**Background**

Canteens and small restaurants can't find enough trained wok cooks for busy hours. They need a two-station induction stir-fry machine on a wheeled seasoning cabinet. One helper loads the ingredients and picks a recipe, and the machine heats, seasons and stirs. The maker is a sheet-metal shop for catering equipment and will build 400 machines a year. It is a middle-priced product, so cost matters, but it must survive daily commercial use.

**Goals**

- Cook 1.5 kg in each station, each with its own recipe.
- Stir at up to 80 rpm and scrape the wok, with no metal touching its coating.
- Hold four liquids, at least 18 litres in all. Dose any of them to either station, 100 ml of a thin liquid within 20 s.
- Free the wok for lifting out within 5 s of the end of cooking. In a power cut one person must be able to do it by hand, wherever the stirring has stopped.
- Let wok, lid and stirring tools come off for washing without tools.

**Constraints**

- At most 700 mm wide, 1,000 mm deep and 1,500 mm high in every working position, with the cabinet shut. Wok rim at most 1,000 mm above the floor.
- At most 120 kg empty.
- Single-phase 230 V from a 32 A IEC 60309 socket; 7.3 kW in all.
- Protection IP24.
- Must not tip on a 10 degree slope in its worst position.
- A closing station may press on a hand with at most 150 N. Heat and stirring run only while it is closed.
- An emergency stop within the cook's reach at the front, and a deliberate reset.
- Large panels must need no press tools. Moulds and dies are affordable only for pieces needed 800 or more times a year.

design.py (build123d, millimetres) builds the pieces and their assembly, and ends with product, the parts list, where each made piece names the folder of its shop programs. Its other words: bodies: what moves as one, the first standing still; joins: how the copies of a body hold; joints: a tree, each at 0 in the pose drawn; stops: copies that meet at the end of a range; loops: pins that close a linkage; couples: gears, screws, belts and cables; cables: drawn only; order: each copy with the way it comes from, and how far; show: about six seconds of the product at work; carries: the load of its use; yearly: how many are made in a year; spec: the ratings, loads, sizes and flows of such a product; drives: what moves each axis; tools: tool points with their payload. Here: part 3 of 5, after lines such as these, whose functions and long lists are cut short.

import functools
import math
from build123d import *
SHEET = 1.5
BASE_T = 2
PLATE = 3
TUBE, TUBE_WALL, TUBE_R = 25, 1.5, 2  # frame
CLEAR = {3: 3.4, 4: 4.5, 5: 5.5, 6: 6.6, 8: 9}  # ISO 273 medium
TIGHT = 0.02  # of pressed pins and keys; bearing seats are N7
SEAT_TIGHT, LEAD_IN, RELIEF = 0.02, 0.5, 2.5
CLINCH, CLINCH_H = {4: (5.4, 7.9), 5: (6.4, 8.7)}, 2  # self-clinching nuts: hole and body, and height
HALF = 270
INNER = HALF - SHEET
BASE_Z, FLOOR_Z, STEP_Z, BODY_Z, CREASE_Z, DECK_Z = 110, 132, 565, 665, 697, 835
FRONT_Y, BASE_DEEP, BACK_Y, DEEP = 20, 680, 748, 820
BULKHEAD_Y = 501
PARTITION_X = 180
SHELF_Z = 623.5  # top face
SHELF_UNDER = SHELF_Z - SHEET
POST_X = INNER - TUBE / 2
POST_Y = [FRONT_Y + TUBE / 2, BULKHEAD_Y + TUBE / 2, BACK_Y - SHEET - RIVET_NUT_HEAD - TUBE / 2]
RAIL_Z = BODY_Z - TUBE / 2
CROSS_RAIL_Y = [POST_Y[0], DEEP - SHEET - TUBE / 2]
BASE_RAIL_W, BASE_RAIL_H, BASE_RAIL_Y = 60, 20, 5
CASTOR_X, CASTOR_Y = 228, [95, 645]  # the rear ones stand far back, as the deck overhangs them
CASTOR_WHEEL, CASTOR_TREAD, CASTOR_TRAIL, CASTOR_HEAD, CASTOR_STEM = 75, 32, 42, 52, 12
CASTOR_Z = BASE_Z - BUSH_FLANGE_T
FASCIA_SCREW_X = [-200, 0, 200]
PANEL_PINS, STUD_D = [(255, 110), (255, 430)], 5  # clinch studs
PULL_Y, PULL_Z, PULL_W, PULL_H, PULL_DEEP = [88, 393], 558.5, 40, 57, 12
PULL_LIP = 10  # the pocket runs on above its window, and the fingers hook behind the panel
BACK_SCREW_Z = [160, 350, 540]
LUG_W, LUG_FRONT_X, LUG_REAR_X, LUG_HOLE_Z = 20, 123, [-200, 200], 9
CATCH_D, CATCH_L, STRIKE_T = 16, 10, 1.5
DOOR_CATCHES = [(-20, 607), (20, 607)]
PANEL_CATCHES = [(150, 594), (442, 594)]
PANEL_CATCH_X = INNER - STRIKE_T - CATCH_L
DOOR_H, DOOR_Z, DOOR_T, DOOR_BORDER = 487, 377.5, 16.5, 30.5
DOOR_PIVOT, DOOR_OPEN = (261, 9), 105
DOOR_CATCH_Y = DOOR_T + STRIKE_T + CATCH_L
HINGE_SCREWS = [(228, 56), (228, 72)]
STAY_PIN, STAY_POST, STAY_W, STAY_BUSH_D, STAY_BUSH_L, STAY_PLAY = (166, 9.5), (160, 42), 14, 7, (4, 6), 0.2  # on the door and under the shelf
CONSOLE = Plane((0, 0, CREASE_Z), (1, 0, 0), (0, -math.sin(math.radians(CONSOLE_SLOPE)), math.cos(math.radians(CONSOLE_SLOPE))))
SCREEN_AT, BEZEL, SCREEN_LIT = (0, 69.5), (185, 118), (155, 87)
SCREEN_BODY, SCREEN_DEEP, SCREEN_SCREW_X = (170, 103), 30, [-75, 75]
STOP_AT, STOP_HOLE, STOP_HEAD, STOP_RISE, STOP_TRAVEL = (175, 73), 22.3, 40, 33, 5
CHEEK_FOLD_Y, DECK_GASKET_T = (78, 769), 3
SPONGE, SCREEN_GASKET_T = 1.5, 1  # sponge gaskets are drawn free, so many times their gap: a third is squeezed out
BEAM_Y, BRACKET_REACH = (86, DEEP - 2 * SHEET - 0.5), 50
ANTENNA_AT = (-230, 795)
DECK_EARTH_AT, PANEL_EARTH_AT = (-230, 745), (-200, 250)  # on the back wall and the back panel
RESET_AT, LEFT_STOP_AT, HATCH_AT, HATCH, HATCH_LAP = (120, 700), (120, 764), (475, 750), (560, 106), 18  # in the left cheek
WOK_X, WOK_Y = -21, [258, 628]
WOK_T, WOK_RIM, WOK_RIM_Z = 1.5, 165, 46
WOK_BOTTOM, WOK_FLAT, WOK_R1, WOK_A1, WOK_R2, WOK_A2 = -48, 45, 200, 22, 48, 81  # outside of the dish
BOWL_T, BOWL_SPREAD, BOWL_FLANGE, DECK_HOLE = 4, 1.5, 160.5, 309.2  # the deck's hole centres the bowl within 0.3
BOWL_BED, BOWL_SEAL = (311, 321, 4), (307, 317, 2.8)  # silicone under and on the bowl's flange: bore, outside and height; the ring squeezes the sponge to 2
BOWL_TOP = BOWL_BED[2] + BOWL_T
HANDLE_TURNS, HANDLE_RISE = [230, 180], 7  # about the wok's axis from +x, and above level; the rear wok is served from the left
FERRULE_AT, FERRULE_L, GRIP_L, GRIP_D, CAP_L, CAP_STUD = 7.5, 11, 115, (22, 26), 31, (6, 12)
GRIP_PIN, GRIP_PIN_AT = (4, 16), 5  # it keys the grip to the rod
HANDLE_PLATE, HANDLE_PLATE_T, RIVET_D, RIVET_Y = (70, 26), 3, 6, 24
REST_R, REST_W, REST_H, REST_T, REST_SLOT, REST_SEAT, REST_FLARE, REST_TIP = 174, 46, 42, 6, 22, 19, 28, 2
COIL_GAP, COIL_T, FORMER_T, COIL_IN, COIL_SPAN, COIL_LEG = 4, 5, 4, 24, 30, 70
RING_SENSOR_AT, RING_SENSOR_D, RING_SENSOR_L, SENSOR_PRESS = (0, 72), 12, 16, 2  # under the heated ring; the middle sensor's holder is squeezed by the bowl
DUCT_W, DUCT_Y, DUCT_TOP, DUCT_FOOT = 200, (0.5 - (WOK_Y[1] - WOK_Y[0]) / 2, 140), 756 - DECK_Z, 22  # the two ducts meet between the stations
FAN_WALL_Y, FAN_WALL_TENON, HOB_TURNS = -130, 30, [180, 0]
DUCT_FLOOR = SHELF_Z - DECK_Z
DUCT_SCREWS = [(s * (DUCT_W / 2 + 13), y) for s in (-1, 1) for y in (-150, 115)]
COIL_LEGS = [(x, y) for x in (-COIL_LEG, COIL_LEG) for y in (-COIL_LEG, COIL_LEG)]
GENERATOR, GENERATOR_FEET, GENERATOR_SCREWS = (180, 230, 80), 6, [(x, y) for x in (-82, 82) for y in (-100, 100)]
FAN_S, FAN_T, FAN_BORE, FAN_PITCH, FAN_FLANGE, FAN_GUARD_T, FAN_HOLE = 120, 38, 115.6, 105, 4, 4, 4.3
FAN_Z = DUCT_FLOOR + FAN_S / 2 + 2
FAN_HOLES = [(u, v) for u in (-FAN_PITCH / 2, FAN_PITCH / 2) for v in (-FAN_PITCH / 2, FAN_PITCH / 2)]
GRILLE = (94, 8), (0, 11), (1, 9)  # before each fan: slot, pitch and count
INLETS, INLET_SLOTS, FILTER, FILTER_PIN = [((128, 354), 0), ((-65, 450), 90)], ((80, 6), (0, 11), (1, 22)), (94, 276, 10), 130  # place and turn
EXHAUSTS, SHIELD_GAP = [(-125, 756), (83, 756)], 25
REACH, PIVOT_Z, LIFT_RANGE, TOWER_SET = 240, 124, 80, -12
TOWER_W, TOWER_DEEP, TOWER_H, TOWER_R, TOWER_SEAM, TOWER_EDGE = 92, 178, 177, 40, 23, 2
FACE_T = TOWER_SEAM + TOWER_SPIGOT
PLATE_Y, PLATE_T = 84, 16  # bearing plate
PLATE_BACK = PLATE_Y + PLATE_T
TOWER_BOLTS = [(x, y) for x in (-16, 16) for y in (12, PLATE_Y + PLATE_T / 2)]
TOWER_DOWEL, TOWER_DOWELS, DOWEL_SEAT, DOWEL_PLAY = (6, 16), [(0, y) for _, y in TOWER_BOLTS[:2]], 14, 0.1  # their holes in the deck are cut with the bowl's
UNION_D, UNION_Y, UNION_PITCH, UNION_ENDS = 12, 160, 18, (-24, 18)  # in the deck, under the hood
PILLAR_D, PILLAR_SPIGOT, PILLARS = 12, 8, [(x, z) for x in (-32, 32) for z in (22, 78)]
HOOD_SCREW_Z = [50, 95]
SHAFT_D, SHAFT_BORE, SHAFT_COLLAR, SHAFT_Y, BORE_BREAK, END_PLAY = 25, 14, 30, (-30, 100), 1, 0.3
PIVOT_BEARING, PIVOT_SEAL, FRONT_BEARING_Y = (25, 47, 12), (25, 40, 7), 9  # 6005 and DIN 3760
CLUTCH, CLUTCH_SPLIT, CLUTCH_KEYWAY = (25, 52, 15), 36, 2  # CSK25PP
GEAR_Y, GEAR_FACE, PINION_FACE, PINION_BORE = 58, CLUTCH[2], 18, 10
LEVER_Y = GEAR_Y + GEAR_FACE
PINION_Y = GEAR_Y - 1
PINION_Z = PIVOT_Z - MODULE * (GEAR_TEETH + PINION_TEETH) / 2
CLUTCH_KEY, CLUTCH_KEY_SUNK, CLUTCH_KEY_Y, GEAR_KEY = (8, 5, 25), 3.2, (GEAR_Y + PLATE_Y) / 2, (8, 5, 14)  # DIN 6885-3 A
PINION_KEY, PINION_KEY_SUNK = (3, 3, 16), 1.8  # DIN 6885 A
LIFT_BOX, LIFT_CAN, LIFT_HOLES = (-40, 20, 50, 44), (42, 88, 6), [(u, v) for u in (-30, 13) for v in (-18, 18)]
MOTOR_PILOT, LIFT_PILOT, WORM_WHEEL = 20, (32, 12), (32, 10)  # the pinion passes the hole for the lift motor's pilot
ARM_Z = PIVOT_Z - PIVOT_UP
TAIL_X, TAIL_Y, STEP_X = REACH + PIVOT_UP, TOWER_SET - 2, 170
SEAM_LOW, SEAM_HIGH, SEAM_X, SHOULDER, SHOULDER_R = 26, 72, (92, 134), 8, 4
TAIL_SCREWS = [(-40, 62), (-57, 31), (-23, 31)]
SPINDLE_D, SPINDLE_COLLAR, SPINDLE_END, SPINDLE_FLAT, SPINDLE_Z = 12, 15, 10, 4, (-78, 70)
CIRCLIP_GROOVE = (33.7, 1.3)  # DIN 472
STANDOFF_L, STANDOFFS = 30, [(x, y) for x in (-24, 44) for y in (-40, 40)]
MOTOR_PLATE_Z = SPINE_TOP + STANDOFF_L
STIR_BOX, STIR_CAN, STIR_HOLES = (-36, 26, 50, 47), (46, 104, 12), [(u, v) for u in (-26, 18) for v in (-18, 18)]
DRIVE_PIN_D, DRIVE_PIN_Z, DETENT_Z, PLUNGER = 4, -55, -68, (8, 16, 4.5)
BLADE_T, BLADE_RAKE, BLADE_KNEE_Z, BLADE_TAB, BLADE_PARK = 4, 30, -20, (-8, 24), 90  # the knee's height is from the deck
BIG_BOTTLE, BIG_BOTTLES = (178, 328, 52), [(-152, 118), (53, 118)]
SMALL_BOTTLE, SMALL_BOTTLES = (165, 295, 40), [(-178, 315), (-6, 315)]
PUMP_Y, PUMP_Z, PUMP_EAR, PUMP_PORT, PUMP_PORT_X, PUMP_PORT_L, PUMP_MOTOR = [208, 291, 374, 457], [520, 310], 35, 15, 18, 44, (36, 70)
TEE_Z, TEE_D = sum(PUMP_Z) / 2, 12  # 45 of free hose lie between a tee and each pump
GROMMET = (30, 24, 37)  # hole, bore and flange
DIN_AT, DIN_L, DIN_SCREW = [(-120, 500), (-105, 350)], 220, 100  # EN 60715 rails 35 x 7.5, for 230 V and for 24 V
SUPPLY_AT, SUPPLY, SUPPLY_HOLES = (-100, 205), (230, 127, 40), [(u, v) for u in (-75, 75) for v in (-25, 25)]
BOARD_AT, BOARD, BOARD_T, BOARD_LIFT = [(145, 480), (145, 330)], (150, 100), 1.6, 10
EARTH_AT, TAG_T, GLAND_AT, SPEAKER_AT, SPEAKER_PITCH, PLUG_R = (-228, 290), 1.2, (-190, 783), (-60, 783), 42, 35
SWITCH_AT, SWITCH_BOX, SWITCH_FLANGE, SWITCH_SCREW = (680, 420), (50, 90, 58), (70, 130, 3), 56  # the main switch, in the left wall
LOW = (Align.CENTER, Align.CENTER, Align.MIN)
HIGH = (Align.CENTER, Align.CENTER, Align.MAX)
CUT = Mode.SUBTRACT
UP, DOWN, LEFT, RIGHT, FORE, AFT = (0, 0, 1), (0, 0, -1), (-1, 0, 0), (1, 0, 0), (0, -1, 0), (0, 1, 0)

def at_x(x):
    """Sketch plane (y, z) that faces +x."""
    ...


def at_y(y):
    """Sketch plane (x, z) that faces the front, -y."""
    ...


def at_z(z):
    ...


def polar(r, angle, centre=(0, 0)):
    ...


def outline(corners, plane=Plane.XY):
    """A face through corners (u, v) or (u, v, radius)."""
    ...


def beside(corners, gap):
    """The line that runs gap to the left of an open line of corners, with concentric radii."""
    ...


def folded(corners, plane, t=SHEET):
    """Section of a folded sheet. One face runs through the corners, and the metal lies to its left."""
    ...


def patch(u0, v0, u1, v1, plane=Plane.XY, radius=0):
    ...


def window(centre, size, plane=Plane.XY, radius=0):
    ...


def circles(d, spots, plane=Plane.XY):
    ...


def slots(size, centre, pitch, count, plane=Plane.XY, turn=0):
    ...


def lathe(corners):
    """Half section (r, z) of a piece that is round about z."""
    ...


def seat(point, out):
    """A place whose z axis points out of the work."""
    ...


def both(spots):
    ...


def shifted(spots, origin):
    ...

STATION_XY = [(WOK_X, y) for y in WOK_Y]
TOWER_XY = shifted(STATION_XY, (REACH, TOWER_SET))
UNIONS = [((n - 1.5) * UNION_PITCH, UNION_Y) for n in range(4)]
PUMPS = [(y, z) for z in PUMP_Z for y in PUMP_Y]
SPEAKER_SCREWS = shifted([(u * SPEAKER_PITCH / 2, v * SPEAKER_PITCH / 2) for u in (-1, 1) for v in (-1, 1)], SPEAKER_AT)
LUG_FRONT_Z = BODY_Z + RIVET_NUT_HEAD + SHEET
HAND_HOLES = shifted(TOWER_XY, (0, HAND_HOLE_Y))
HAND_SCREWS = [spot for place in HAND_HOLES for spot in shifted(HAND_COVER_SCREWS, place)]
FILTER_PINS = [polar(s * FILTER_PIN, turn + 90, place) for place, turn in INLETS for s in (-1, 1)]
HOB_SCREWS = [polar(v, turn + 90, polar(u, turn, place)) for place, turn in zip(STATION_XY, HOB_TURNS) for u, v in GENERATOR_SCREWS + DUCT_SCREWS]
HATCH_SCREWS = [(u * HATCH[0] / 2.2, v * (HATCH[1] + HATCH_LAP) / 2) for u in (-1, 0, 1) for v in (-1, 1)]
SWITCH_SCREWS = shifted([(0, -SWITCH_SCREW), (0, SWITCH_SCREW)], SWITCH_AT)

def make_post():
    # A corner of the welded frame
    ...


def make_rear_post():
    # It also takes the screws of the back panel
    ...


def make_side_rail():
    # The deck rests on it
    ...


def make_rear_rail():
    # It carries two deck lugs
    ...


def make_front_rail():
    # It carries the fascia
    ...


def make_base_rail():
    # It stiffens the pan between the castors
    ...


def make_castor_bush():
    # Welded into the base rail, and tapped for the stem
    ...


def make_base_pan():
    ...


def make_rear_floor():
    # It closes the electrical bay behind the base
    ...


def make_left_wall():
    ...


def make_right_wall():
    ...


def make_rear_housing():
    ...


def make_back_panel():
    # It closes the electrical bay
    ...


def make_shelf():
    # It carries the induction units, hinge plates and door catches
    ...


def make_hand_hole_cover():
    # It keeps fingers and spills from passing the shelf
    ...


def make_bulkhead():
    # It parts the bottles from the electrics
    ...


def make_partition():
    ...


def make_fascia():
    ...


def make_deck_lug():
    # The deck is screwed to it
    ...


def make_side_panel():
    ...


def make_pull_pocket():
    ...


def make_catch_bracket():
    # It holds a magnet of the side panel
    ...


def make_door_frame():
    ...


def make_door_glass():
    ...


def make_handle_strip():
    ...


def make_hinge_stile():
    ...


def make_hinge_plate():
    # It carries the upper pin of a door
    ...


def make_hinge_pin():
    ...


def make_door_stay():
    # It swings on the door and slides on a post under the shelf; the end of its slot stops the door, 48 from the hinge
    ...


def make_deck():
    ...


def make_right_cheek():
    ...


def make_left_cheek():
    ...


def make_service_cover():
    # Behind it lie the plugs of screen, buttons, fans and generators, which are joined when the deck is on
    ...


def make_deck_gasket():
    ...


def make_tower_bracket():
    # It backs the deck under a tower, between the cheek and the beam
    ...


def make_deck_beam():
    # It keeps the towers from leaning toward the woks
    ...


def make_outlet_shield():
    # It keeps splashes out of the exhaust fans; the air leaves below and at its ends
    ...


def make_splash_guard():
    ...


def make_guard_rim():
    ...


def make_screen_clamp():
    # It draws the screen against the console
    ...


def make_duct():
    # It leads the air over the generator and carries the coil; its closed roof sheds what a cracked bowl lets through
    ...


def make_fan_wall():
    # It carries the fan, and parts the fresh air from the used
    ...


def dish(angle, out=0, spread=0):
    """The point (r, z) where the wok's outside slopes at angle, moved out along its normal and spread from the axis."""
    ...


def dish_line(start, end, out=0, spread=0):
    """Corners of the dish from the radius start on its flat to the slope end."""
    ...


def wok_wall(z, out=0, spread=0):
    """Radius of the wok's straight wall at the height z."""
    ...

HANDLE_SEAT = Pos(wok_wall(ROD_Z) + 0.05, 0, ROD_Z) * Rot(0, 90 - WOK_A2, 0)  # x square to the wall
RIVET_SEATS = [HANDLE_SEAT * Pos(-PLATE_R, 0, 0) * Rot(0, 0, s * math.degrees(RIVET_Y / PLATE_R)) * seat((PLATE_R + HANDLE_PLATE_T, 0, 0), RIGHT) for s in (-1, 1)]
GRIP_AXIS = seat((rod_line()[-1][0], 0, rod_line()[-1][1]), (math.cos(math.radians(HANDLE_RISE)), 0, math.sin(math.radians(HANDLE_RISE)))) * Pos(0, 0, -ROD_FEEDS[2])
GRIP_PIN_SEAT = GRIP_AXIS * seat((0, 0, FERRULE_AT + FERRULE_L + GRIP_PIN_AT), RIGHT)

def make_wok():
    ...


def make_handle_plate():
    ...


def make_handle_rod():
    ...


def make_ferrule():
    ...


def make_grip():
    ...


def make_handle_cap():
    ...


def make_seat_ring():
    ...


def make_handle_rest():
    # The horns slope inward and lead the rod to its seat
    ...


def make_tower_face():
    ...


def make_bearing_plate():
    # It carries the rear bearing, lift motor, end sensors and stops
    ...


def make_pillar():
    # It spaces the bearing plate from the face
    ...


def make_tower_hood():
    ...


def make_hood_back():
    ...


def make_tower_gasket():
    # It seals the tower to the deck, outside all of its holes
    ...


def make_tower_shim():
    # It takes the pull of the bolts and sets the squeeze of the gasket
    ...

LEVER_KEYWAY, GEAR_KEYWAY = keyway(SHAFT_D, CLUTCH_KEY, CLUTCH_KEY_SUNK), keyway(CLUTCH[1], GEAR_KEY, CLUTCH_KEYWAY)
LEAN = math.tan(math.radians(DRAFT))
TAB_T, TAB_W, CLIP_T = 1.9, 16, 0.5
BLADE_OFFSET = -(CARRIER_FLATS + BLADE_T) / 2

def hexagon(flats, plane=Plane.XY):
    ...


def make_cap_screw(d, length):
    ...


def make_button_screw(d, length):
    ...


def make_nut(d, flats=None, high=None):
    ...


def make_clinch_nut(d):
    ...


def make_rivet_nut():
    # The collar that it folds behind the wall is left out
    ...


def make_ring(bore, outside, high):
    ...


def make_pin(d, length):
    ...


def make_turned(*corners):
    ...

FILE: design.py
def make_rivet(d, grip):
    with BuildPart() as rivet:
        with BuildSketch(Plane.XZ):
            with BuildLine():
                Polyline((0.875 * d, 0), (d / 2, 0), (d / 2, -grip), (0.875 * d, -grip))
                RadiusArc((0.875 * d, -grip), (0, -grip - 0.6 * d), 0.94 * d)
                Line((0, -grip - 0.6 * d), (0, 0.6 * d))
                RadiusArc((0, 0.6 * d), (0.875 * d, 0), 0.94 * d)
            make_face()
        revolve(axis=Axis.Z)
    return rivet.part


def make_key(size):
    with BuildPart() as key:
        extrude(slots((size[2], size[0]), (0, 0), (0, 0), (1, 1)), size[1])
    return key.part


def make_clutch_inner():
    with BuildPart() as ring:
        add(make_ring(CLUTCH[0], CLUTCH_SPLIT, CLUTCH[2]))
        extrude(window((LEVER_KEYWAY[0] / 2, 0), LEVER_KEYWAY), CLUTCH[2], mode=CUT)
    return ring.part


def make_clutch_outer():
    with BuildPart() as ring:
        add(make_ring(CLUTCH_SPLIT, *CLUTCH[1:]))
        extrude(window((CLUTCH[1] / 2, 0), (2 * CLUTCH_KEYWAY, GEAR_KEY[0])), CLUTCH[2], mode=CUT)
    return ring.part


def make_shaft_seal(size):
    bore, outside, wide = size[0] / 2, size[1] / 2, size[2]
    return make_turned((bore + 1, 0), (outside, 0), (outside, wide), (outside - 1.3, wide), (outside - 1.3, 1.5), (bore + 2, 1.5), (bore + 2, wide - 1), (bore - 0.1, wide - 1), (bore - 0.1, wide - 2))


def make_circlip():
    with BuildPart() as ring:
        Cylinder(CIRCLIP_GROOVE[0] / 2, 1.2, align=LOW)
        Hole(CIRCLIP_GROOVE[0] / 2 - 3.2)
        extrude(patch(-2.7, -20, 2.7, 0), 1.2, mode=CUT)
    return ring.part


def make_grommet():
    # Its skin closes round the leads and tubes that pierce it; the piercings are left out
    hole, bore, flange = (d / 2 for d in GROMMET)
    return make_turned((bore, 1.4), (0, 1.4), (0, 2.2), (flange, 2.2, 1.5), (flange, 0), (hole, 0), (hole, -SHEET), (flange, -SHEET), (flange, -SHEET - 2.2, 1.5), (bore, -SHEET - 2.2))


def make_clip_nut():
    """It goes over an edge that lies toward -y; the screw comes from +z."""
    far = -CLIP_T - TAB_T
    with BuildPart() as clip:
        extrude(folded([(5, 0), (-7, 0, 1), (-7, far - CLIP_T, 1), (5, far - CLIP_T)], Plane.YZ, CLIP_T), 5, both=True)
        extrude(circles(5, [(0, 0)], at_z(far)), -3)
        Hole(3 / 2)
        extrude(circles(CLEAR[4], [(0, 0)]), -CLIP_T, mode=CUT)
    return clip.part


def make_standoff():
    with BuildPart() as standoff:
        extrude(hexagon(7), STANDOFF_L)
        Cylinder(2, 6, align=HIGH)
        extrude(circles(4, [(0, 0)], at_z(STANDOFF_L)), -8, mode=CUT)
    return standoff.part


def make_castor_head():
    r = CASTOR_HEAD / 2
    return make_turned((0, 20), (CASTOR_STEM / 2, 20), (CASTOR_STEM / 2, 0), (r - 5, 0), (r - 5, -8), (r, -8, 3), (r, -18, 2), (5, -18), (5, -23), (0, -23))


CASTOR_AXLE_Z = CASTOR_WHEEL / 2 - CASTOR_Z


def make_castor_fork():
    """The wheel trails toward +x; the brake lever sits on the axle's end."""
    v, r, axle = CASTOR_TREAD / 2 + 1, CASTOR_HEAD / 2, (CASTOR_TRAIL, CASTOR_AXLE_Z)
    with BuildPart() as fork:
        extrude(circles(CASTOR_HEAD + 2, [(0, 0)], at_z(-18.3)), -8)
        extrude(patch(0, -v - 3, CASTOR_TRAIL + 12, v + 3, at_z(-26.3), 2), -3)
        for y in (-v, v + 3):
            extrude(outline([(-r + 8, -26.3), (-r + 8, -52, 22), (CASTOR_TRAIL + 11, CASTOR_AXLE_Z - 15, 10), (CASTOR_TRAIL + 11, -26.3)], at_y(y)), 3)
        extrude(circles(10.2, [(0, 0)]), -40, mode=CUT)
        extrude(circles(8, [axle], Plane.XZ), v + 7, both=True)
        extrude(circles(14, [axle], at_y(v + 3)), -5)
        extrude(outline([(axle[0] - 12, axle[1] - 8, 3), (axle[0] + 12, axle[1] - 8, 3), (axle[0] + 28, axle[1] + 18), (axle[0] - 20, axle[1] + 18)], at_y(-v - 4)), 2.5)
        extrude(patch(axle[0] + 10, -v - 16, axle[0] + 28, -v - 4, at_z(axle[1] + 18), 1), -2.5)
    return fork.part


def make_castor_wheel():
    r, v = CASTOR_WHEEL / 2, CASTOR_TREAD / 2
    return make_turned((4.1, -v), (r, -v, 5), (r, v, 5), (4.1, v))


def make_door_catch():
    """Pot magnet with an M4 stud toward -z."""
    return make_turned((0, -8), (2, -8), (2, 0), (CATCH_D / 2, 0), (CATCH_D / 2, CATCH_L), (0, CATCH_L))


def make_screen():
    with BuildPart() as screen:
        extrude(window((0, 0), BEZEL, radius=5), 2)
        extrude(window((0, 0), SCREEN_LIT, at_z(2)), -1, mode=CUT)
        extrude(window((0, 0), SCREEN_BODY, radius=2), -SCREEN_DEEP)
        extrude(circles(4, [(x, 0) for x in SCREEN_SCREW_X], at_z(-SCREEN_DEEP)), 8, mode=CUT)
    return screen.part


def make_screen_glass():
    with BuildPart() as glass:
        extrude(window((0, 0), SCREEN_LIT, at_z(2)), -1)
    return glass.part


def make_screen_gasket():
    with BuildPart() as gasket:
        extrude(window((0, 0), [side - 2 for side in BEZEL], radius=4), -SPONGE * SCREEN_GASKET_T)
        extrude(window((0, 0), SCREEN_BODY, radius=2), -SPONGE * SCREEN_GASKET_T, mode=CUT)
    return gasket.part


def make_stop_body():
    with BuildPart() as body:
        revolve(lathe([(0, -13), (11, -13), (11, 0), (15, 0), (15, 10, 1.2), (9.2, 10), (9.2, 3), (0, 3)]), Axis.Z)
    return body.part


def make_stop_head():
    r = STOP_HEAD / 2
    with BuildPart() as head:
        revolve(lathe([(0, 8), (9, 8), (9, 15), (r - 3, 15), (r - 3, STOP_RISE - 9), (r, STOP_RISE - 8), (r, STOP_RISE - 1.5, 2), (0, STOP_RISE)]), Axis.Z)
        with Locations((0, 0, STOP_RISE - 5)), PolarLocations(r + 1.4, 16):
            Cylinder(2, 10, mode=CUT)
    return head.part


def make_stop_contacts():
    with BuildPart() as contacts:
        extrude(window((0, 0), (29.5, 29.5), at_z(-13), 2), -6)
        for x in (-5, 5):
            extrude(window((x, 0), (9.7, 38), at_z(-19)), -28)
    return contacts.part


def make_reset_body():
    return make_turned((0, -13), (11, -13), (11, 0), (15, 0), (15, 10, 1.2), (11.4, 10), (11.4, 8), (11, 8), (11, 10, 0.8), (0, 10))


def make_bowl():
    bed = BOWL_BED[2]
    inside = [*dish_line(0, WOK_A2, 0, BOWL_SPREAD)[:-1], (wok_wall(BOWL_TOP, 0, BOWL_SPREAD), BOWL_TOP)]
    outside = [*dish_line(0, 76, BOWL_T, BOWL_SPREAD)[:-1], dish(76, BOWL_T, BOWL_SPREAD), (wok_wall(bed, BOWL_T, BOWL_SPREAD), bed), (BOWL_FLANGE, bed), (BOWL_FLANGE, BOWL_TOP)]
    return make_turned(*inside, *outside[::-1])


COIL_OUT = BOWL_T + COIL_GAP


def make_coil_winding():
    with BuildPart() as winding:
        revolve(lathe(dish_line(COIL_IN, COIL_SPAN, COIL_OUT) + dish_line(COIL_IN, COIL_SPAN, COIL_OUT + COIL_T)[::-1]), Axis.Z)
        extrude(circles(RING_SENSOR_D + 2, [RING_SENSOR_AT]), DUCT_TOP, mode=CUT)
    return winding.part


def make_coil_former():
    top, under = COIL_OUT + COIL_T, COIL_OUT + COIL_T + FORMER_T
    with BuildPart() as former:
        revolve(lathe(dish_line(8, COIL_SPAN + 5, top) + dish_line(8, COIL_SPAN + 5, under)[::-1]), Axis.Z)
        ferrite = extrude(outline(dish_line(30, COIL_SPAN, under - 1) + dish_line(30, COIL_SPAN, under + 5)[::-1], Plane.XZ), 7.5, both=True, mode=Mode.PRIVATE)
        with PolarLocations(0, 6):
            add(ferrite)
        extrude(circles(12, COIL_LEGS, at_z(DUCT_TOP)), dish(15, under - 1.5)[1] - DUCT_TOP)
        extrude(circles(4, COIL_LEGS, at_z(DUCT_TOP)), 10, mode=CUT)
        extrude(circles(RING_SENSOR_D, [RING_SENSOR_AT]), DUCT_TOP, mode=CUT)
    return former.part


def make_pan_sensor():
    top, seat_z = WOK_BOTTOM - BOWL_T + SENSOR_PRESS, WOK_BOTTOM - COIL_OUT - COIL_T
    return make_turned((0, seat_z - 8), (8, seat_z - 8), (8, seat_z), (14, seat_z), (10, top), (0, top))


def make_generator():
    w, long, high = GENERATOR
    with BuildPart() as generator:
        Box(w, long, SHEET, align=LOW)
        extrude(patch(0, -long / 2, w / 2 - 18, long / 2), high - 15)
        extrude(patch(18 - w / 2, -long / 2, 0, long / 2), 14)
        with Locations((22 - w / 4 - 14, 0, 0)), GridLocations(8, 0, 9, 1):  # heat sink
            Box(2, long, high, align=LOW)
        extrude(circles(12, GENERATOR_SCREWS), -GENERATOR_FEET)  # they keep it above what is spilt on the shelf
        with Locations(*GENERATOR_SCREWS):
            Hole(CLEAR[4] / 2)
    return generator.part


def make_fan_frame():
    with BuildPart() as frame:
        for z in (0, FAN_T - FAN_FLANGE):
            extrude(window((0, 0), (FAN_S, FAN_S), at_z(z), 6), FAN_FLANGE)
        Cylinder(FAN_S / 2 - 0.2, FAN_T, align=LOW)
        Hole(FAN_BORE / 2)
        Cylinder(21, 3.4, align=LOW)
        for size in ((FAN_S - 2, 4), (4, FAN_S - 2)):
            Box(*size, 3.4, align=LOW)
        with Locations((0, 0, 0)):
            Cylinder(2, 12, align=LOW)
        with Locations(*FAN_HOLES):
            Hole(FAN_HOLE / 2)
    return frame.part


def make_fan_rotor():
    with BuildPart() as rotor:
        extrude(circles(42, [(0, 0)], at_z(3.6)), FAN_T - 4.1)
        extrude(circles(4.1, [(0, 0)], at_z(3.6)), 8.6, mode=CUT)
        vane = extrude(outline([(-10, 5), (-8, 5), (10, FAN_T - 2), (8, FAN_T - 2)], at_x(17)), 38, mode=Mode.PRIVATE)
        with PolarLocations(0, 7):
            add(vane)
    return rotor.part

def make_fan_guard():
    with BuildPart() as guard:
        extrude(window((0, 0), (FAN_S, FAN_S), radius=6), FAN_GUARD_T)
        extrude(slots(GRILLE[0], (0, 0), *GRILLE[1:]), FAN_GUARD_T, mode=CUT)
        with Locations(*FAN_HOLES):  # barbed pegs
            add(make_turned((0, 0), (0, -FAN_FLANGE - 3), (1.5, -FAN_FLANGE - 3), (FAN_HOLE / 2 + 0.35, -FAN_FLANGE), (FAN_HOLE / 2 - 0.1, -FAN_FLANGE), (FAN_HOLE / 2 - 0.1, 0)))
    return guard.part


def make_air_filter():
    with BuildPart() as cassette:
        extrude(window((0, 0), FILTER[:2], radius=3), FILTER[2])
        extrude(slots(INLET_SLOTS[0], (0, 0), *INLET_SLOTS[1:]), FILTER[2], mode=CUT)  # the mesh is left out
        with Locations((0, -FILTER_PIN), (0, FILTER_PIN)):
            Hole(STUD_D / 2 + 0.5)
    return cassette.part


def make_gear_motor(box, can, holes, bore, pilot=(MOTOR_PILOT, 2), through=False):
    """Worm gear motor: it seats on z = 0, its output lies on z, and its motor runs toward -x. Its holes are tapped, or plain and through."""
    first, last, wide, high = box
    d, long, aside = can
    with BuildPart() as motor:
        extrude(patch(first, -wide / 2, last, wide / 2, radius=6), -high)
        end = at_x(first + 6)
        extrude(circles(d, [(aside, d / 2 - high)], end), 10 - long)
        extrude(circles(d - 8, [(aside, d / 2 - high)], end), -long - 6)  # sensor cap and plug
        Cylinder(pilot[0] / 2 - 0.03, pilot[1], align=LOW)
        Hole(bore / 2)
        extrude(circles(WORM_WHEEL[0] + 0.2, [(0, 0)], at_z(-high / 2)), WORM_WHEEL[1] / 2 + 0.05, both=True, mode=CUT)
        extrude(circles(CLEAR[4] if through else 4, holes), -high if through else -9, mode=CUT)
    return motor.part


LIFT_OUT = PLATE_BACK - PINION_Y


def make_lift_output():
    with BuildPart() as shaft:
        extrude(circles(11.9, [(0, 0)], at_z(-LIFT_BOX[3] + 2)), LIFT_BOX[3] - 4 + LIFT_OUT - PINION_FACE + 2)
        extrude(circles(WORM_WHEEL[0], [(0, 0)], at_z(-LIFT_BOX[3] / 2)), WORM_WHEEL[1] / 2, both=True)
        Cylinder(PINION_BORE / 2 - 0.01, LIFT_OUT - 0.3, align=LOW)
        chamfer(shaft.edges().group_by(Axis.Z)[-1], LEAD_IN)
        extrude(circles(4, [(0, 0)], at_z(LIFT_OUT)), -11, mode=CUT)
        extrude(slots((PINION_KEY[2], PINION_KEY[0] - TIGHT), (0, LIFT_OUT - PINION_FACE / 2), (0, 0), (1, 1), at_x(PINION_BORE / 2 - PINION_KEY_SUNK), 90), PINION_KEY_SUNK, mode=CUT)
    return shaft.part


def make_stirrer_output():
    with BuildPart() as sleeve:
        Cylinder(7.95, STIR_BOX[3], align=LOW)
        extrude(circles(WORM_WHEEL[0], [(0, 0)], at_z(STIR_BOX[3] / 2)), WORM_WHEEL[1] / 2, both=True)
        Hole(SPINDLE_END / 2)
        extrude(patch(SPINDLE_FLAT, -3.2, SPINDLE_END / 2 + 1, 3.2), STIR_BOX[3])
    return sleeve.part


def make_plunger():
    """With its ball pushed in by a third of its stroke, as it sits in the groove."""
    d, long, ball = PLUNGER
    with BuildPart() as plunger:
        revolve(lathe([(0, -long), (d / 2 - 0.6, -long), (d / 2, 0.6 - long), (d / 2, -0.6), (d / 2 - 0.6, 0), (0, 0)]), Axis.Z)
        with Locations((0, 0, 1 - ball / 2)):
            Sphere(ball / 2)
        extrude(window((0, 0), (d, 1.2), at_z(-long)), 1.5, mode=CUT)
    return plunger.part


def make_bottle(size):
    r, high, neck = size[0] / 2, size[1], size[2] / 2
    shoulder = high - 45
    line = [(0, 0), (r, 0, 8), (r, 0.22 * high), (r - 4, 0.24 * high), (r - 4, 0.47 * high), (r, 0.49 * high), (r, 0.62 * high), (r - 3, 0.635 * high), (r, 0.65 * high), (r, shoulder - 32, 10), (neck, shoulder), (neck, high)]
    with BuildPart() as bottle:
        revolve(lathe(line + beside(line, 1)[::-1]), Axis.Z)
    return bottle.part


def make_foot_valve():
    return make_turned((2, 0), (4, 0), (4, 12), (9, 14), (9, 30), (4, 32), (3, 44), (2, 44))


def make_pump():
    """Peristaltic pump: it seats on z = 0, its head rises along +z and its ports point toward +y."""
    with BuildPart() as pump:
        extrude(slots((2 * PUMP_EAR + 12, 14), (0, 0), (0, 0), (1, 1)), 3)
        extrude(outline([(-28, -28, 28), (28, -28, 28), (28, 32, 4), (-28, 32, 4)]), 34)
        Cylinder(PUMP_MOTOR[0] / 2, PUMP_MOTOR[1], align=HIGH)
        extrude(circles(7, [(s * PUMP_PORT, PUMP_PORT_X) for s in (-1, 1)], at_y(PUMP_PORT_L)), PUMP_PORT_L - 30)
        extrude(circles(40, [(0, 0)], at_z(8)), 26, mode=CUT)
        extrude(circles(6.1, [(0, 0)], at_z(8)), -20, mode=CUT)
        with Locations((-PUMP_EAR, 0), (PUMP_EAR, 0)):
            Hole(CLEAR[4] / 2)
    return pump.part


def make_pump_rotor():
    with BuildPart() as rotor:
        extrude(circles(6, [(0, 0)], at_z(-11.9)), 40)
        extrude(circles(12, [polar(13, a) for a in (0, 120, 240)], at_z(10)), 18)  # rollers
        extrude(circles(39, [(0, 0)], at_z(28)), 4)
    return rotor.part


def make_tee():
    """Bulkhead tee: the stem comes through the wall from -z, the branches lie along y."""
    with BuildPart() as tee:
        revolve(lathe([(0, -30), (3, -30), (3, -14), (TEE_D / 2, -14), (TEE_D / 2, 0), (9, 0), (9, 4), (4, 4), (4, PUMP_PORT_X + 4), (0, PUMP_PORT_X + 4)]), Axis.Z)
        extrude(circles(6, [(0, PUMP_PORT_X)], Plane.XZ), 16, both=True)
        extrude(circles(3.5, [(0, PUMP_PORT_X)], Plane.XZ), 16, both=True, mode=CUT)
        extrude(circles(3.5, [(0, 0)], at_z(PUMP_PORT_X)), -PUMP_PORT_X - 30, mode=CUT)
    return tee.part


def make_union():
    """Bulkhead reducer: it seats on z = 0, with the thin tube above and the hose below."""
    low, top = UNION_ENDS
    with BuildPart() as union:
        revolve(lathe([(0, low), (UNION_D / 2, low), (UNION_D / 2, 0), (4.5, 0), (4.5, top), (0, top)]), Axis.Z)
        extrude(hexagon(14), 5)
        Hole(3 / 2)
    return union.part


def make_main_switch():
    """It seats on z = 0, with its box behind the wall; the toggle and the test key lie under its flap."""
    with BuildPart() as switch:
        extrude(window((0, 0), SWITCH_FLANGE[:2], radius=6), SWITCH_FLANGE[2])
        extrude(window((0, 0), SWITCH_BOX[:2], radius=2), -SWITCH_BOX[2])
        extrude(window((0, -5), (30, 8), at_z(SWITCH_FLANGE[2]), 2), 10)
        extrude(circles(8, [(0, 18)], at_z(SWITCH_FLANGE[2])), 3)
        with Locations((0, -SWITCH_SCREW), (0, SWITCH_SCREW)):
            Hole(CLEAR[4] / 2)
    return switch.part


def make_switch_flap():
    with BuildPart() as flap:
        extrude(window((0, 0), SWITCH_BOX[:2], at_z(SWITCH_FLANGE[2]), 5), 15)
        extrude(window((0, 0), [side - 4 for side in SWITCH_BOX[:2]], at_z(SWITCH_FLANGE[2]), 3), 13, mode=CUT)
    return flap.part


def make_din_rail():
    with BuildPart() as rail:
        extrude(folded([(-17.5, 6.5), (-13.5, 6.5, 0.3), (-13.5, 0, 1.3), (13.5, 0, 1.3), (13.5, 6.5, 0.3), (17.5, 6.5)], Plane.YZ, 1), DIN_L / 2, both=True)
        with Locations((-DIN_SCREW, 0), (DIN_SCREW, 0)):
            Hole(CLEAR[4] / 2)
    return rail.part


def make_din_module(wide, high):
    """Its foot clips round the lips of the rail."""
    with BuildPart() as module:
        extrude(outline([(-42, 2), (-19, 2), (-16.9, 6.5), (-17.5, 6.5), (-17.5, 7.5), (17.5, 7.5), (17.5, 6.5), (16.9, 6.5), (19, 2), (42, 2), (42, high - 20), (22.5, high - 20), (22.5, high),
                         (-22.5, high), (-22.5, high - 20), (-42, high - 20)], Plane.YZ), wide / 2, both=True)
    return module.part


def make_power_supply():
    long, wide, high = SUPPLY
    with BuildPart() as supply:
        extrude(patch(-long / 2, -wide / 2, long / 2 - 17, wide / 2), high)
        Box(long, wide, 1.5, align=LOW)
        extrude(patch(long / 2 - 17, -44, long / 2 - 2, 44), high - 10)  # covered terminals
        extrude(circles(60, [(38 - long / 2, 0)], at_z(high)), -1, mode=CUT)
        extrude(slots((80, 4), (35, 0), (10, 0), (9, 1), at_z(high), 90), -1, mode=CUT)
        extrude(circles(4, SUPPLY_HOLES), 5, mode=CUT)
    return supply.part


def make_gland():
    with BuildPart() as gland:
        revolve(lathe([(8.5, -10), (12.5, -10), (12.5, 0), (14.5, 0), (14.5, 30, 6), (8, 30), (8, 10), (8.5, 10)]), Axis.Z)
        extrude(hexagon(30), 7)
        Hole(8)
    return gland.part


def make_mains_plug():
    return make_turned((0, 0), (15, 0), (30, 45), (30, 105), (PLUG_R, 105), (PLUG_R, 115), (28.5, 115), (28.5, 160), (0, 160))


def make_speaker():
    with BuildPart() as speaker:
        extrude(window((0, 0), (52, 52), radius=5), 4)
        revolve(lathe([(0, 0), (23, 0), (23, 2), (14, 18), (20, 18), (20, 30), (0, 30)]), Axis.Z)
        revolve(lathe([(0, 0), (21, 0), (6, 10), (0, 10)]), Axis.Z, mode=CUT)
        extrude(circles(CLEAR[3], shifted(SPEAKER_SCREWS, (-SPEAKER_AT[0], -SPEAKER_AT[1]))), 4, mode=CUT)
    return speaker.part


def make_clinch_stud(length):
    r = STUD_D / 2
    return make_turned((0, 0), (r, 0), (r, length - 0.6), (r - 0.6, length), (0, length))


def make_earth_tag():
    with BuildPart() as tag:
        Cylinder(5, TAG_T, align=LOW)
        extrude(patch(0, -2.5, 22, 2.5), TAG_T)
        extrude(patch(10, -2.5, 22, 2.5), 5)
        Hole(5.3 / 2)
    return tag.part


# ---- Places

STATIONS = [Pos(x, y, DECK_Z) for x, y in STATION_XY]
TOWERS = [Pos(x, y, DECK_Z) for x, y in TOWER_XY]
ARMS = [station * Pos(0, 0, ARM_Z) for station in STATIONS]
HOBS = [station * Rot(0, 0, turn) for station, turn in zip(STATIONS, HOB_TURNS)]
WOKS = [station * Rot(0, 0, turn) for station, turn in zip(STATIONS, HANDLE_TURNS)]
GRIPS = [wok * GRIP_AXIS * Pos(0, 0, FERRULE_AT) for wok in WOKS]
STIRRERS = [arm * Rot(0, 0, BLADE_PARK) for arm in ARMS]
BLADES = [stirrer * Rot(0, 0, a) * Pos(0, BLADE_OFFSET, BLADE_KNEE_Z - ARM_Z) * Rot(BLADE_RAKE, 0, 0) for stirrer in STIRRERS for a in (0, 180)]
DOORS = [Pos(0, 0, DOOR_Z) * Rot(0, a, 0) for a in (0, 180)]
STAY_PINS, STAY_POSTS = both([STAY_PIN])[::-1], both([STAY_POST])[::-1]
STAY_SEATS = [seat((*place, z), DOWN) for places, z in ((STAY_PINS, DOOR_Z + DOOR_H / 2 - SHEET), (STAY_POSTS, SHELF_UNDER)) for place in places]
STAY_Z = SHELF_UNDER - CLINCH_H - STAY_BUSH_L[1] + STAY_PLAY / 2
STAYS = [Location(Plane((*pin, STAY_Z), Vector(*post) - Vector(*pin), UP)) for pin, post in zip(STAY_PINS, STAY_POSTS)]
CASTOR_XY = both([(CASTOR_X, y) for y in CASTOR_Y])
CASTORS = [Pos(x, y, CASTOR_Z) * Rot(0, 0, -90) for x, y in CASTOR_XY]
SHAFTS = [tower * Location(Plane((0, 0, PIVOT_Z), LEFT, AFT)) for tower in TOWERS]
LEVERS = [shaft * Pos(0, 0, LEVER_Y) for shaft in SHAFTS]
LIFT_MOTORS = [tower * Location(Plane((0, PLATE_BACK, PINION_Z), UP, FORE)) for tower in TOWERS]
PINIONS = [motor * Pos(0, 0, LIFT_OUT - PINION_FACE) for motor in LIFT_MOTORS]
STIR_MOTORS = [arm * Location(Plane((0, 0, MOTOR_PLATE_Z + PLATE), LEFT, DOWN)) for arm in ARMS]
FANS = [hob * Location(Plane((0, FAN_WALL_Y, FAN_Z), RIGHT, FORE)) for hob in HOBS] + [Location(Plane((x, DEEP - SHEET, z), RIGHT, FORE)) for x, z in EXHAUSTS]
PUMP_SEATS = [Location(Plane((PARTITION_X + SHEET, y, z), AFT if z < TEE_Z else FORE, RIGHT)) for y, z in PUMPS]
SCREEN, STOP = Location(CONSOLE) * Pos(*SCREEN_AT, SCREEN_GASKET_T), Location(CONSOLE) * Pos(*STOP_AT)
RESET, LEFT_STOP, SERVICE_COVER, MAIN_SWITCH = [Location(Plane((-HALF, *place), FORE, LEFT)) for place in (RESET_AT, LEFT_STOP_AT, HATCH_AT, SWITCH_AT)]
BAY_Y = BULKHEAD_Y + SHEET
LUG_SEATS = [Pos(LUG_FRONT_X, SHEET, LUG_FRONT_Z), *[Pos(x, DEEP - SHEET, BODY_Z) * Rot(0, 0, 180) for x in LUG_REAR_X]]
CATCHES = [seat((x, DOOR_CATCH_Y, z), FORE) for x, z in DOOR_CATCHES[::-1]] + [seat((PANEL_CATCH_X, y, z), RIGHT) for y, z in PANEL_CATCHES]
EARTHS = [Location(Plane((EARTH_AT[0], BAY_Y, EARTH_AT[1]), UP, AFT)), Location(Plane((DECK_EARTH_AT[0], DEEP - SHEET, DECK_EARTH_AT[1]), DOWN, FORE)),
          Location(Plane((PANEL_EARTH_AT[0], BACK_Y - SHEET, PANEL_EARTH_AT[1]), UP, FORE))]
BOTTLE_XY = BIG_BOTTLES + SMALL_BOTTLES
TERMINALS, BREAKER, CONTACTOR, FUSES, MOTOR_CONTACTOR, RELAY = (60, 50), (17.8, 72), (63, 66), (56, 75), (45, 80), (22.5, 100)  # width and height on the rail
DIN_PLACES = [{"Mains terminals-1": 78, "Supply breaker-1": 23, "Hob breaker-1": 5, "Hob breaker-2": -13, "Contactor-1": -55},
              {"Fuse terminals-1": -66, "Motor contactor-1": -14, "Motor contactor-2": 32, "Safety relay-1": 68}]
FASCIA_SCREWS, BACK_SCREWS = [(x, POST_Y[0]) for x in FASCIA_SCREW_X], both([(POST_X, z) for z in BACK_SCREW_Z])
TAIL_LEAN = [TAIL_X - LEAN * (SEAM_HIGH - z) for _, z in TAIL_SCREWS]


def in_bay(x, z, proud=0):
    """On the back of the bulkhead, seen from behind."""
    return Location(Plane((x, BAY_Y + proud, z), LEFT, AFT))


BOARDS = [in_bay(x, z, BOARD_LIFT - SHEET) for x, z in BOARD_AT]
ON_RAIL = {name: in_bay(*rail) * Pos(along, 0, 0) for rail, places in zip(DIN_AT, DIN_PLACES) for name, along in places.items()}


def copies(piece, *places):
    return [place * piece for place in places]


def each(frames, *places):
    return [frame * place for frame in frames for place in places]


def on_top(spots, z, out=UP):
    return [seat((x, y, z), out) for x, y in spots]


def on_face(spots, y, out):
    return [seat((x, y, z), out) for x, z in spots]


def on_side(spots, x, out):
    return [seat((x, y, z), out) for y, z in spots]


def in_keyseat(r, z):
    """A key along z that lies on a floor r from the axis, toward +x."""
    return Location(Plane((r, 0, z), UP, RIGHT))


if __name__ == "__main__":
    assembly = Compound(children=[
        Location() * make_base_pan(),  # Base pan-1
        *copies(make_base_rail(), *[Location(Plane((s * CASTOR_X, BASE_RAIL_Y, BASE_Z + BASE_RAIL_H / 2), RIGHT, AFT)) for s in (-1, 1)]),  # Base rail
        *copies(make_castor_bush(), *on_top(CASTOR_XY, BASE_Z)),  # Castor bush
        Location() * make_rear_floor(),  # Rear floor-1
        *copies(make_post(), *[Pos(x, y, FLOOR_Z) for x, y in both([(POST_X, y) for y in POST_Y[:2]])]),  # Post
        *copies(make_rear_post(), *[Pos(s * POST_X, POST_Y[2], FLOOR_Z) for s in (-1, 1)]),  # Rear post
        *copies(make_side_rail(), *[Location(Plane((s * POST_X, FRONT_Y, RAIL_Z), RIGHT, AFT)) for s in (-1, 1)]),  # Side rail
        Location(Plane((0, CROSS_RAIL_Y[0], RAIL_Z), AFT, RIGHT)) * make_front_rail(),  # Front rail-1
        Location(Plane((0, CROSS_RAIL_Y[1], RAIL_Z), AFT, RIGHT)) * make_rear_rail(),  # Rear rail-1
        Location() * make_bulkhead(),  # Bulkhead-1
        Location() * make_partition(),  # Partition-1
        Location() * make_shelf(),  # Shelf-1
        *copies(make_catch_bracket(), *[Pos(0, y, 0) for y, _ in PANEL_CATCHES]),  # Catch bracket
        *copies(make_clinch_nut(4), *on_top(HOB_SCREWS, SHELF_UNDER, DOWN)),  # Hob nut
        *copies(make_clinch_nut(4), *on_top(HAND_SCREWS, SHELF_Z)),  # Hand hole nut
        *copies(make_hand_hole_cover(), *on_top(HAND_HOLES, SHELF_UNDER - SHEET)),  # Hand hole cover
        *copies(make_button_screw(4, 6), *on_top(HAND_SCREWS, SHELF_UNDER - SHEET, DOWN)),  # Hand hole screw
        Pos(-HALF, 0, 0) * make_left_wall(),  # Left wall-1
        MAIN_SWITCH * make_main_switch(),  # Main switch-1
        MAIN_SWITCH * make_switch_flap(),  # Switch flap-1
        *copies(make_clinch_nut(4), *on_side(SWITCH_SCREWS, -INNER, RIGHT)),  # Switch nut
        *copies(make_button_screw(4, 8), *on_side(SWITCH_SCREWS, -HALF - SWITCH_FLANGE[2], LEFT)),  # Switch screw
        Pos(INNER, 0, 0) * make_right_wall(),  # Right wall-1
        Location() * make_rear_housing(),  # Rear housing-1
        Location() * make_back_panel(),  # Back panel-1
        Location() * make_fascia(),  # Fascia-1
        *copies(make_deck_lug(), *LUG_SEATS),  # Deck lug
        *copies(make_clinch_nut(4), *each(LUG_SEATS, seat((0, SHEET, LUG_HOLE_Z), AFT))),  # Lug nut
        Location() * make_side_panel(),  # Side panel-1
        *copies(make_pull_pocket(), *[Location(Plane((INNER - PULL_DEEP - SHEET, y, PULL_Z + PULL_LIP / 2), AFT, RIGHT)) for y in PULL_Y]),  # Pull pocket
        *copies(make_clinch_stud(8), *on_top(PANEL_PINS, FLOOR_Z - BASE_T)),  # Panel pin
        *copies(make_clinch_stud(12), *on_top(FILTER_PINS, FLOOR_Z - BASE_T)),  # Filter pin
        *copies(make_air_filter(), *[Pos(*place, FLOOR_Z) * Rot(0, 0, turn) for place, turn in INLETS]),  # Air filter
        *copies(make_door_catch(), *CATCHES),  # Catch magnet
        *copies(make_nut(4), *each(CATCHES, seat((0, 0, -SHEET), DOWN))),  # Catch nut
        *copies(make_pin(CATCH_D, STRIKE_T), *each(CATCHES, Pos(0, 0, CATCH_L))),  # Strike disc
        *copies(make_castor_head(), *CASTORS),  # Castor head
        *copies(make_castor_fork(), *CASTORS),  # Castor fork
        *copies(make_castor_wheel(), *each(CASTORS, seat((CASTOR_TRAIL, 0, CASTOR_AXLE_Z), AFT))),  # Castor wheel
        *copies(make_door_frame(), *DOORS),  # Door frame
        *copies(make_door_glass(), *DOORS),  # Door glass
        *copies(make_handle_strip(), *DOORS),  # Handle strip
        *copies(make_hinge_stile(), *DOORS),  # Hinge stile
        *copies(make_turned((3, -9), (4, -9), (4, 0), (6, 0), (6, 1), (3, 1)), *each(DOORS, *[seat((*DOOR_PIVOT, s * DOOR_H / 2), (0, 0, s)) for s in (-1, 1)])),  # Door bush
        *copies(make_hinge_pin(), *on_top(both([DOOR_PIVOT])[::-1], FLOOR_Z), *on_top(both([DOOR_PIVOT])[::-1], SHELF_Z, DOWN)),  # Hinge pin
        *copies(make_hinge_plate(), *[Pos(0, 0, SHELF_Z + PLATE / 2) * Rot(0, a, 0) for a in (0, 180)]),  # Hinge plate
        *copies(make_clinch_nut(5), *on_top(both(HINGE_SCREWS), SHELF_UNDER, DOWN)),  # Hinge nut
        *copies(make_cap_screw(5, 8), *on_top(both(HINGE_SCREWS), SHELF_Z + PLATE)),  # Hinge screw
        *copies(make_door_stay(), *STAYS),  # Door stay
        *copies(make_clinch_nut(4), *STAY_SEATS),  # Stay nut
        *copies(make_ring(4.2, STAY_BUSH_D, STAY_BUSH_L[0]), *each(STAY_SEATS[:2], Pos(0, 0, CLINCH_H))),  # Stay pivot
        *copies(make_ring(4.2, STAY_BUSH_D, STAY_BUSH_L[1]), *each(STAY_SEATS[2:], Pos(0, 0, CLINCH_H))),  # Stay post
        *copies(make_ring(4.3, 12, 1), *[place * Pos(0, 0, CLINCH_H + STAY_BUSH_L[n // 2]) for n, place in enumerate(STAY_SEATS)]),  # Stay washer
        *copies(make_button_screw(4, 8), *each(STAY_SEATS[:2], Pos(0, 0, CLINCH_H + STAY_BUSH_L[0] + 1))),  # Stay pivot screw
        *copies(make_button_screw(4, 10), *each(STAY_SEATS[2:], Pos(0, 0, CLINCH_H + STAY_BUSH_L[1] + 1))),  # Stay post screw
        *copies(make_rivet_nut(), *on_top(FASCIA_SCREWS, BODY_Z), *on_face(BACK_SCREWS, POST_Y[2] + TUBE / 2, AFT)),  # Rivet nut
        *copies(make_button_screw(4, 12), *on_top(FASCIA_SCREWS, LUG_FRONT_Z)),  # Fascia screw
        *copies(make_button_screw(4, 12), *on_face(BACK_SCREWS, BACK_Y, AFT)),  # Back screw
        *copies(make_button_screw(4, 6), *each(LUG_SEATS, seat((0, -SHEET, LUG_HOLE_Z), FORE))),  # Deck screw
        *copies(make_deck_gasket(), *[Pos(s * (POST_X + 1), sum(CHEEK_FOLD_Y) / 2, BODY_Z) for s in (-1, 1)]),  # Deck gasket
        Location() * make_deck(),  # Deck-1
        Location() * make_right_cheek(),  # Right cheek-1
        Location() * make_left_cheek(),  # Left cheek-1
        SERVICE_COVER * make_service_cover(),  # Service cover-1
        *copies(make_clinch_nut(4), *each([SERVICE_COVER], *on_top(HATCH_SCREWS, -SHEET, DOWN))),  # Service nut
        *copies(make_button_screw(4, 6), *each([SERVICE_COVER], *on_top(HATCH_SCREWS, SHEET))),  # Service screw
        Location(Plane((WOK_X + REACH - BRACKET_REACH - BASE_RAIL_H / 2, BEAM_Y[0], DECK_Z - SHEET - BASE_RAIL_W / 2), RIGHT, AFT)) * make_deck_beam(),  # Deck beam-1
        Pos(0, DEEP, 0) * make_splash_guard(),  # Splash guard-1
        Pos(0, DEEP, 0) * make_guard_rim(),  # Guard rim-1
        SCREEN * make_screen(),  # Screen-1
        SCREEN * make_screen_glass(),  # Screen glass-1
        SCREEN * make_screen_gasket(),  # Screen gasket-1
        SCREEN * make_screen_clamp(),  # Screen clamp-1
        *copies(make_cap_screw(4, 10), *each([SCREEN], *on_top([(x, 0) for x in SCREEN_SCREW_X], -SCREEN_DEEP - PLATE, DOWN))),  # Screen screw
        *copies(make_stop_body(), STOP, LEFT_STOP),  # Stop button body
        *copies(make_stop_head(), STOP, LEFT_STOP),  # Stop button head
        *copies(make_ring(22, 29, 6), *each([STOP, LEFT_STOP], Pos(0, 0, -SHEET - 6))),  # Stop button nut
        *copies(make_stop_contacts(), STOP, LEFT_STOP),  # Stop button contacts
        RESET * make_reset_body(),  # Reset button body-1
        RESET * Pos(0, 0, -SHEET - 6) * make_ring(22, 29, 6),  # Reset button nut-1
        RESET * make_stop_contacts(),  # Reset button contacts-1
        seat((ANTENNA_AT[0], DEEP, ANTENNA_AT[1]), AFT) * make_turned((0, -12), (6, -12), (6, 0), (22, 0), (22, 13, 8), (0, 13)),  # Antenna-1
        seat((ANTENNA_AT[0], DEEP - SHEET, ANTENNA_AT[1]), FORE) * make_nut(12, 17, 5),  # Antenna nut-1
        *copies(make_bowl(), *STATIONS),  # Bowl
        *copies(make_ring(*BOWL_BED), *STATIONS),  # Bowl bed
        *copies(make_ring(*BOWL_SEAL), *each(STATIONS, Pos(0, 0, BOWL_TOP))),  # Bowl seal
        *copies(make_seat_ring(), *STATIONS),  # Seat ring
        *copies(make_handle_rest(), *each(WOKS, Pos(REST_R, 0, 0))),  # Handle rest
        *copies(make_wok(), *WOKS),  # Wok
        *copies(make_handle_plate(), *each(WOKS, HANDLE_SEAT)),  # Handle plate
        *copies(make_rivet(RIVET_D, WOK_T + HANDLE_PLATE_T + 0.1), *each(WOKS, *RIVET_SEATS)),  # Handle rivet
        *copies(make_handle_rod(), *WOKS),  # Handle rod
        *copies(make_ferrule(), *GRIPS),  # Ferrule
        *copies(make_pin(GRIP_PIN[0] + 3 * TIGHT, GRIP_PIN[1]), *each(WOKS, GRIP_PIN_SEAT * Pos(0, 0, -GRIP_PIN[1] / 2))),  # Grip pin
        *copies(make_grip(), *each(GRIPS, Pos(0, 0, FERRULE_L))),  # Grip
        *copies(make_handle_cap(), *each(GRIPS, Pos(0, 0, FERRULE_L + GRIP_L))),  # Handle cap
        *copies(make_duct(), *HOBS),  # Duct
        *copies(make_fan_wall(), *HOBS),  # Fan wall
        *copies(make_generator(), *each(HOBS, Pos(0, 0, DUCT_FLOOR + GENERATOR_FEET))),  # Generator
        *copies(make_button_screw(4, 12), *each(HOBS, *on_top(GENERATOR_SCREWS, DUCT_FLOOR + GENERATOR_FEET + SHEET))),  # Generator screw
        *copies(make_button_screw(4, 6), *each(HOBS, *on_top(DUCT_SCREWS, DUCT_FLOOR + SHEET))),  # Duct screw
        *copies(make_coil_former(), *HOBS),  # Coil former
        *copies(make_coil_winding(), *HOBS),  # Coil winding
        *copies(make_pan_sensor(), *HOBS),  # Pan sensor
        *copies(make_pin(RING_SENSOR_D, RING_SENSOR_L), *each(HOBS, *on_top([RING_SENSOR_AT], WOK_BOTTOM - BOWL_T - 0.5, DOWN))),  # Ring sensor
        *copies(make_cap_screw(4, 10), *each(HOBS, *on_top(COIL_LEGS, DUCT_TOP - SHEET, DOWN))),  # Coil screw
        *copies(make_fan_frame(), *FANS),  # Fan frame
        *copies(make_fan_rotor(), *FANS),  # Fan rotor
        *copies(make_fan_guard(), *each(FANS, Pos(0, 0, FAN_T))),  # Fan guard
        *copies(make_nut(4), *each(FANS, *on_top(FAN_HOLES, FAN_FLANGE))),  # Fan nut
        *copies(make_button_screw(4, 12), *each(FANS[:2], *on_top(FAN_HOLES, -SHEET, DOWN))),  # Fan screw

        Location() * make_outlet_shield(),  # Outlet shield-1
        *copies(make_ring(FAN_HOLE, 8, SHIELD_GAP), *each(FANS[2:], *on_top(FAN_HOLES, -SHEET, DOWN))),  # Shield spacer
        *copies(make_button_screw(4, 40), *each(FANS[2:], *on_top(FAN_HOLES, -SHIELD_GAP - 2 * SHEET, DOWN))),  # Shield screw
        *copies(make_tower_bracket(), *TOWERS),  # Tower bracket
        *copies(make_tower_gasket(), *TOWERS),  # Tower gasket
        *copies(make_tower_shim(), *TOWERS),  # Tower shim
        *copies(make_tower_face(), *TOWERS),  # Tower face
        *copies(make_bearing_plate(), *TOWERS),  # Bearing plate
        *copies(make_pillar(), *each(TOWERS, *on_face(PILLARS, FACE_T, AFT))),  # Pillar
        *copies(make_cap_screw(5, 20), *each(TOWERS, *on_face(PILLARS, PLATE_BACK, AFT))),  # Pillar screw
        *copies(make_cap_screw(8, 20), *each(TOWERS, *on_top(TOWER_BOLTS, -SHEET - PLATE, DOWN))),  # Tower bolt
        *copies(make_pin(*TOWER_DOWEL), *each(TOWERS, *on_top(TOWER_DOWELS, -SHEET - PLATE))),  # Tower dowel
        *copies(make_union(), *each(TOWERS, *on_top(UNIONS, 0))),  # Union
        *copies(make_nut(UNION_D, 15, 4), *each(TOWERS, *on_top(UNIONS, -SHEET - PLATE, DOWN))),  # Union nut
        *copies(make_tower_hood(), *TOWERS),  # Tower hood
        *copies(make_hood_back(), *each(TOWERS, Pos(0, TOWER_DEEP, 0))),  # Hood back
        *copies(make_button_screw(4, 10), *each(TOWERS, *on_side([(PLATE_Y + PLATE_T / 2, z) for z in HOOD_SCREW_Z], -TOWER_W / 2, LEFT))),  # Hood screw
        *copies(make_shaft_seal(PIVOT_SEAL), *SHAFTS),  # Pivot seal
        *copies(make_ring(32, *PIVOT_BEARING[1:]), *each(SHAFTS, Pos(0, 0, FRONT_BEARING_Y), Pos(0, 0, PLATE_Y))),  # Pivot bearing outer
        *copies(make_ring(SHAFT_D, 32, PIVOT_BEARING[2]), *each(SHAFTS, Pos(0, 0, FRONT_BEARING_Y), Pos(0, 0, PLATE_Y))),  # Pivot bearing inner
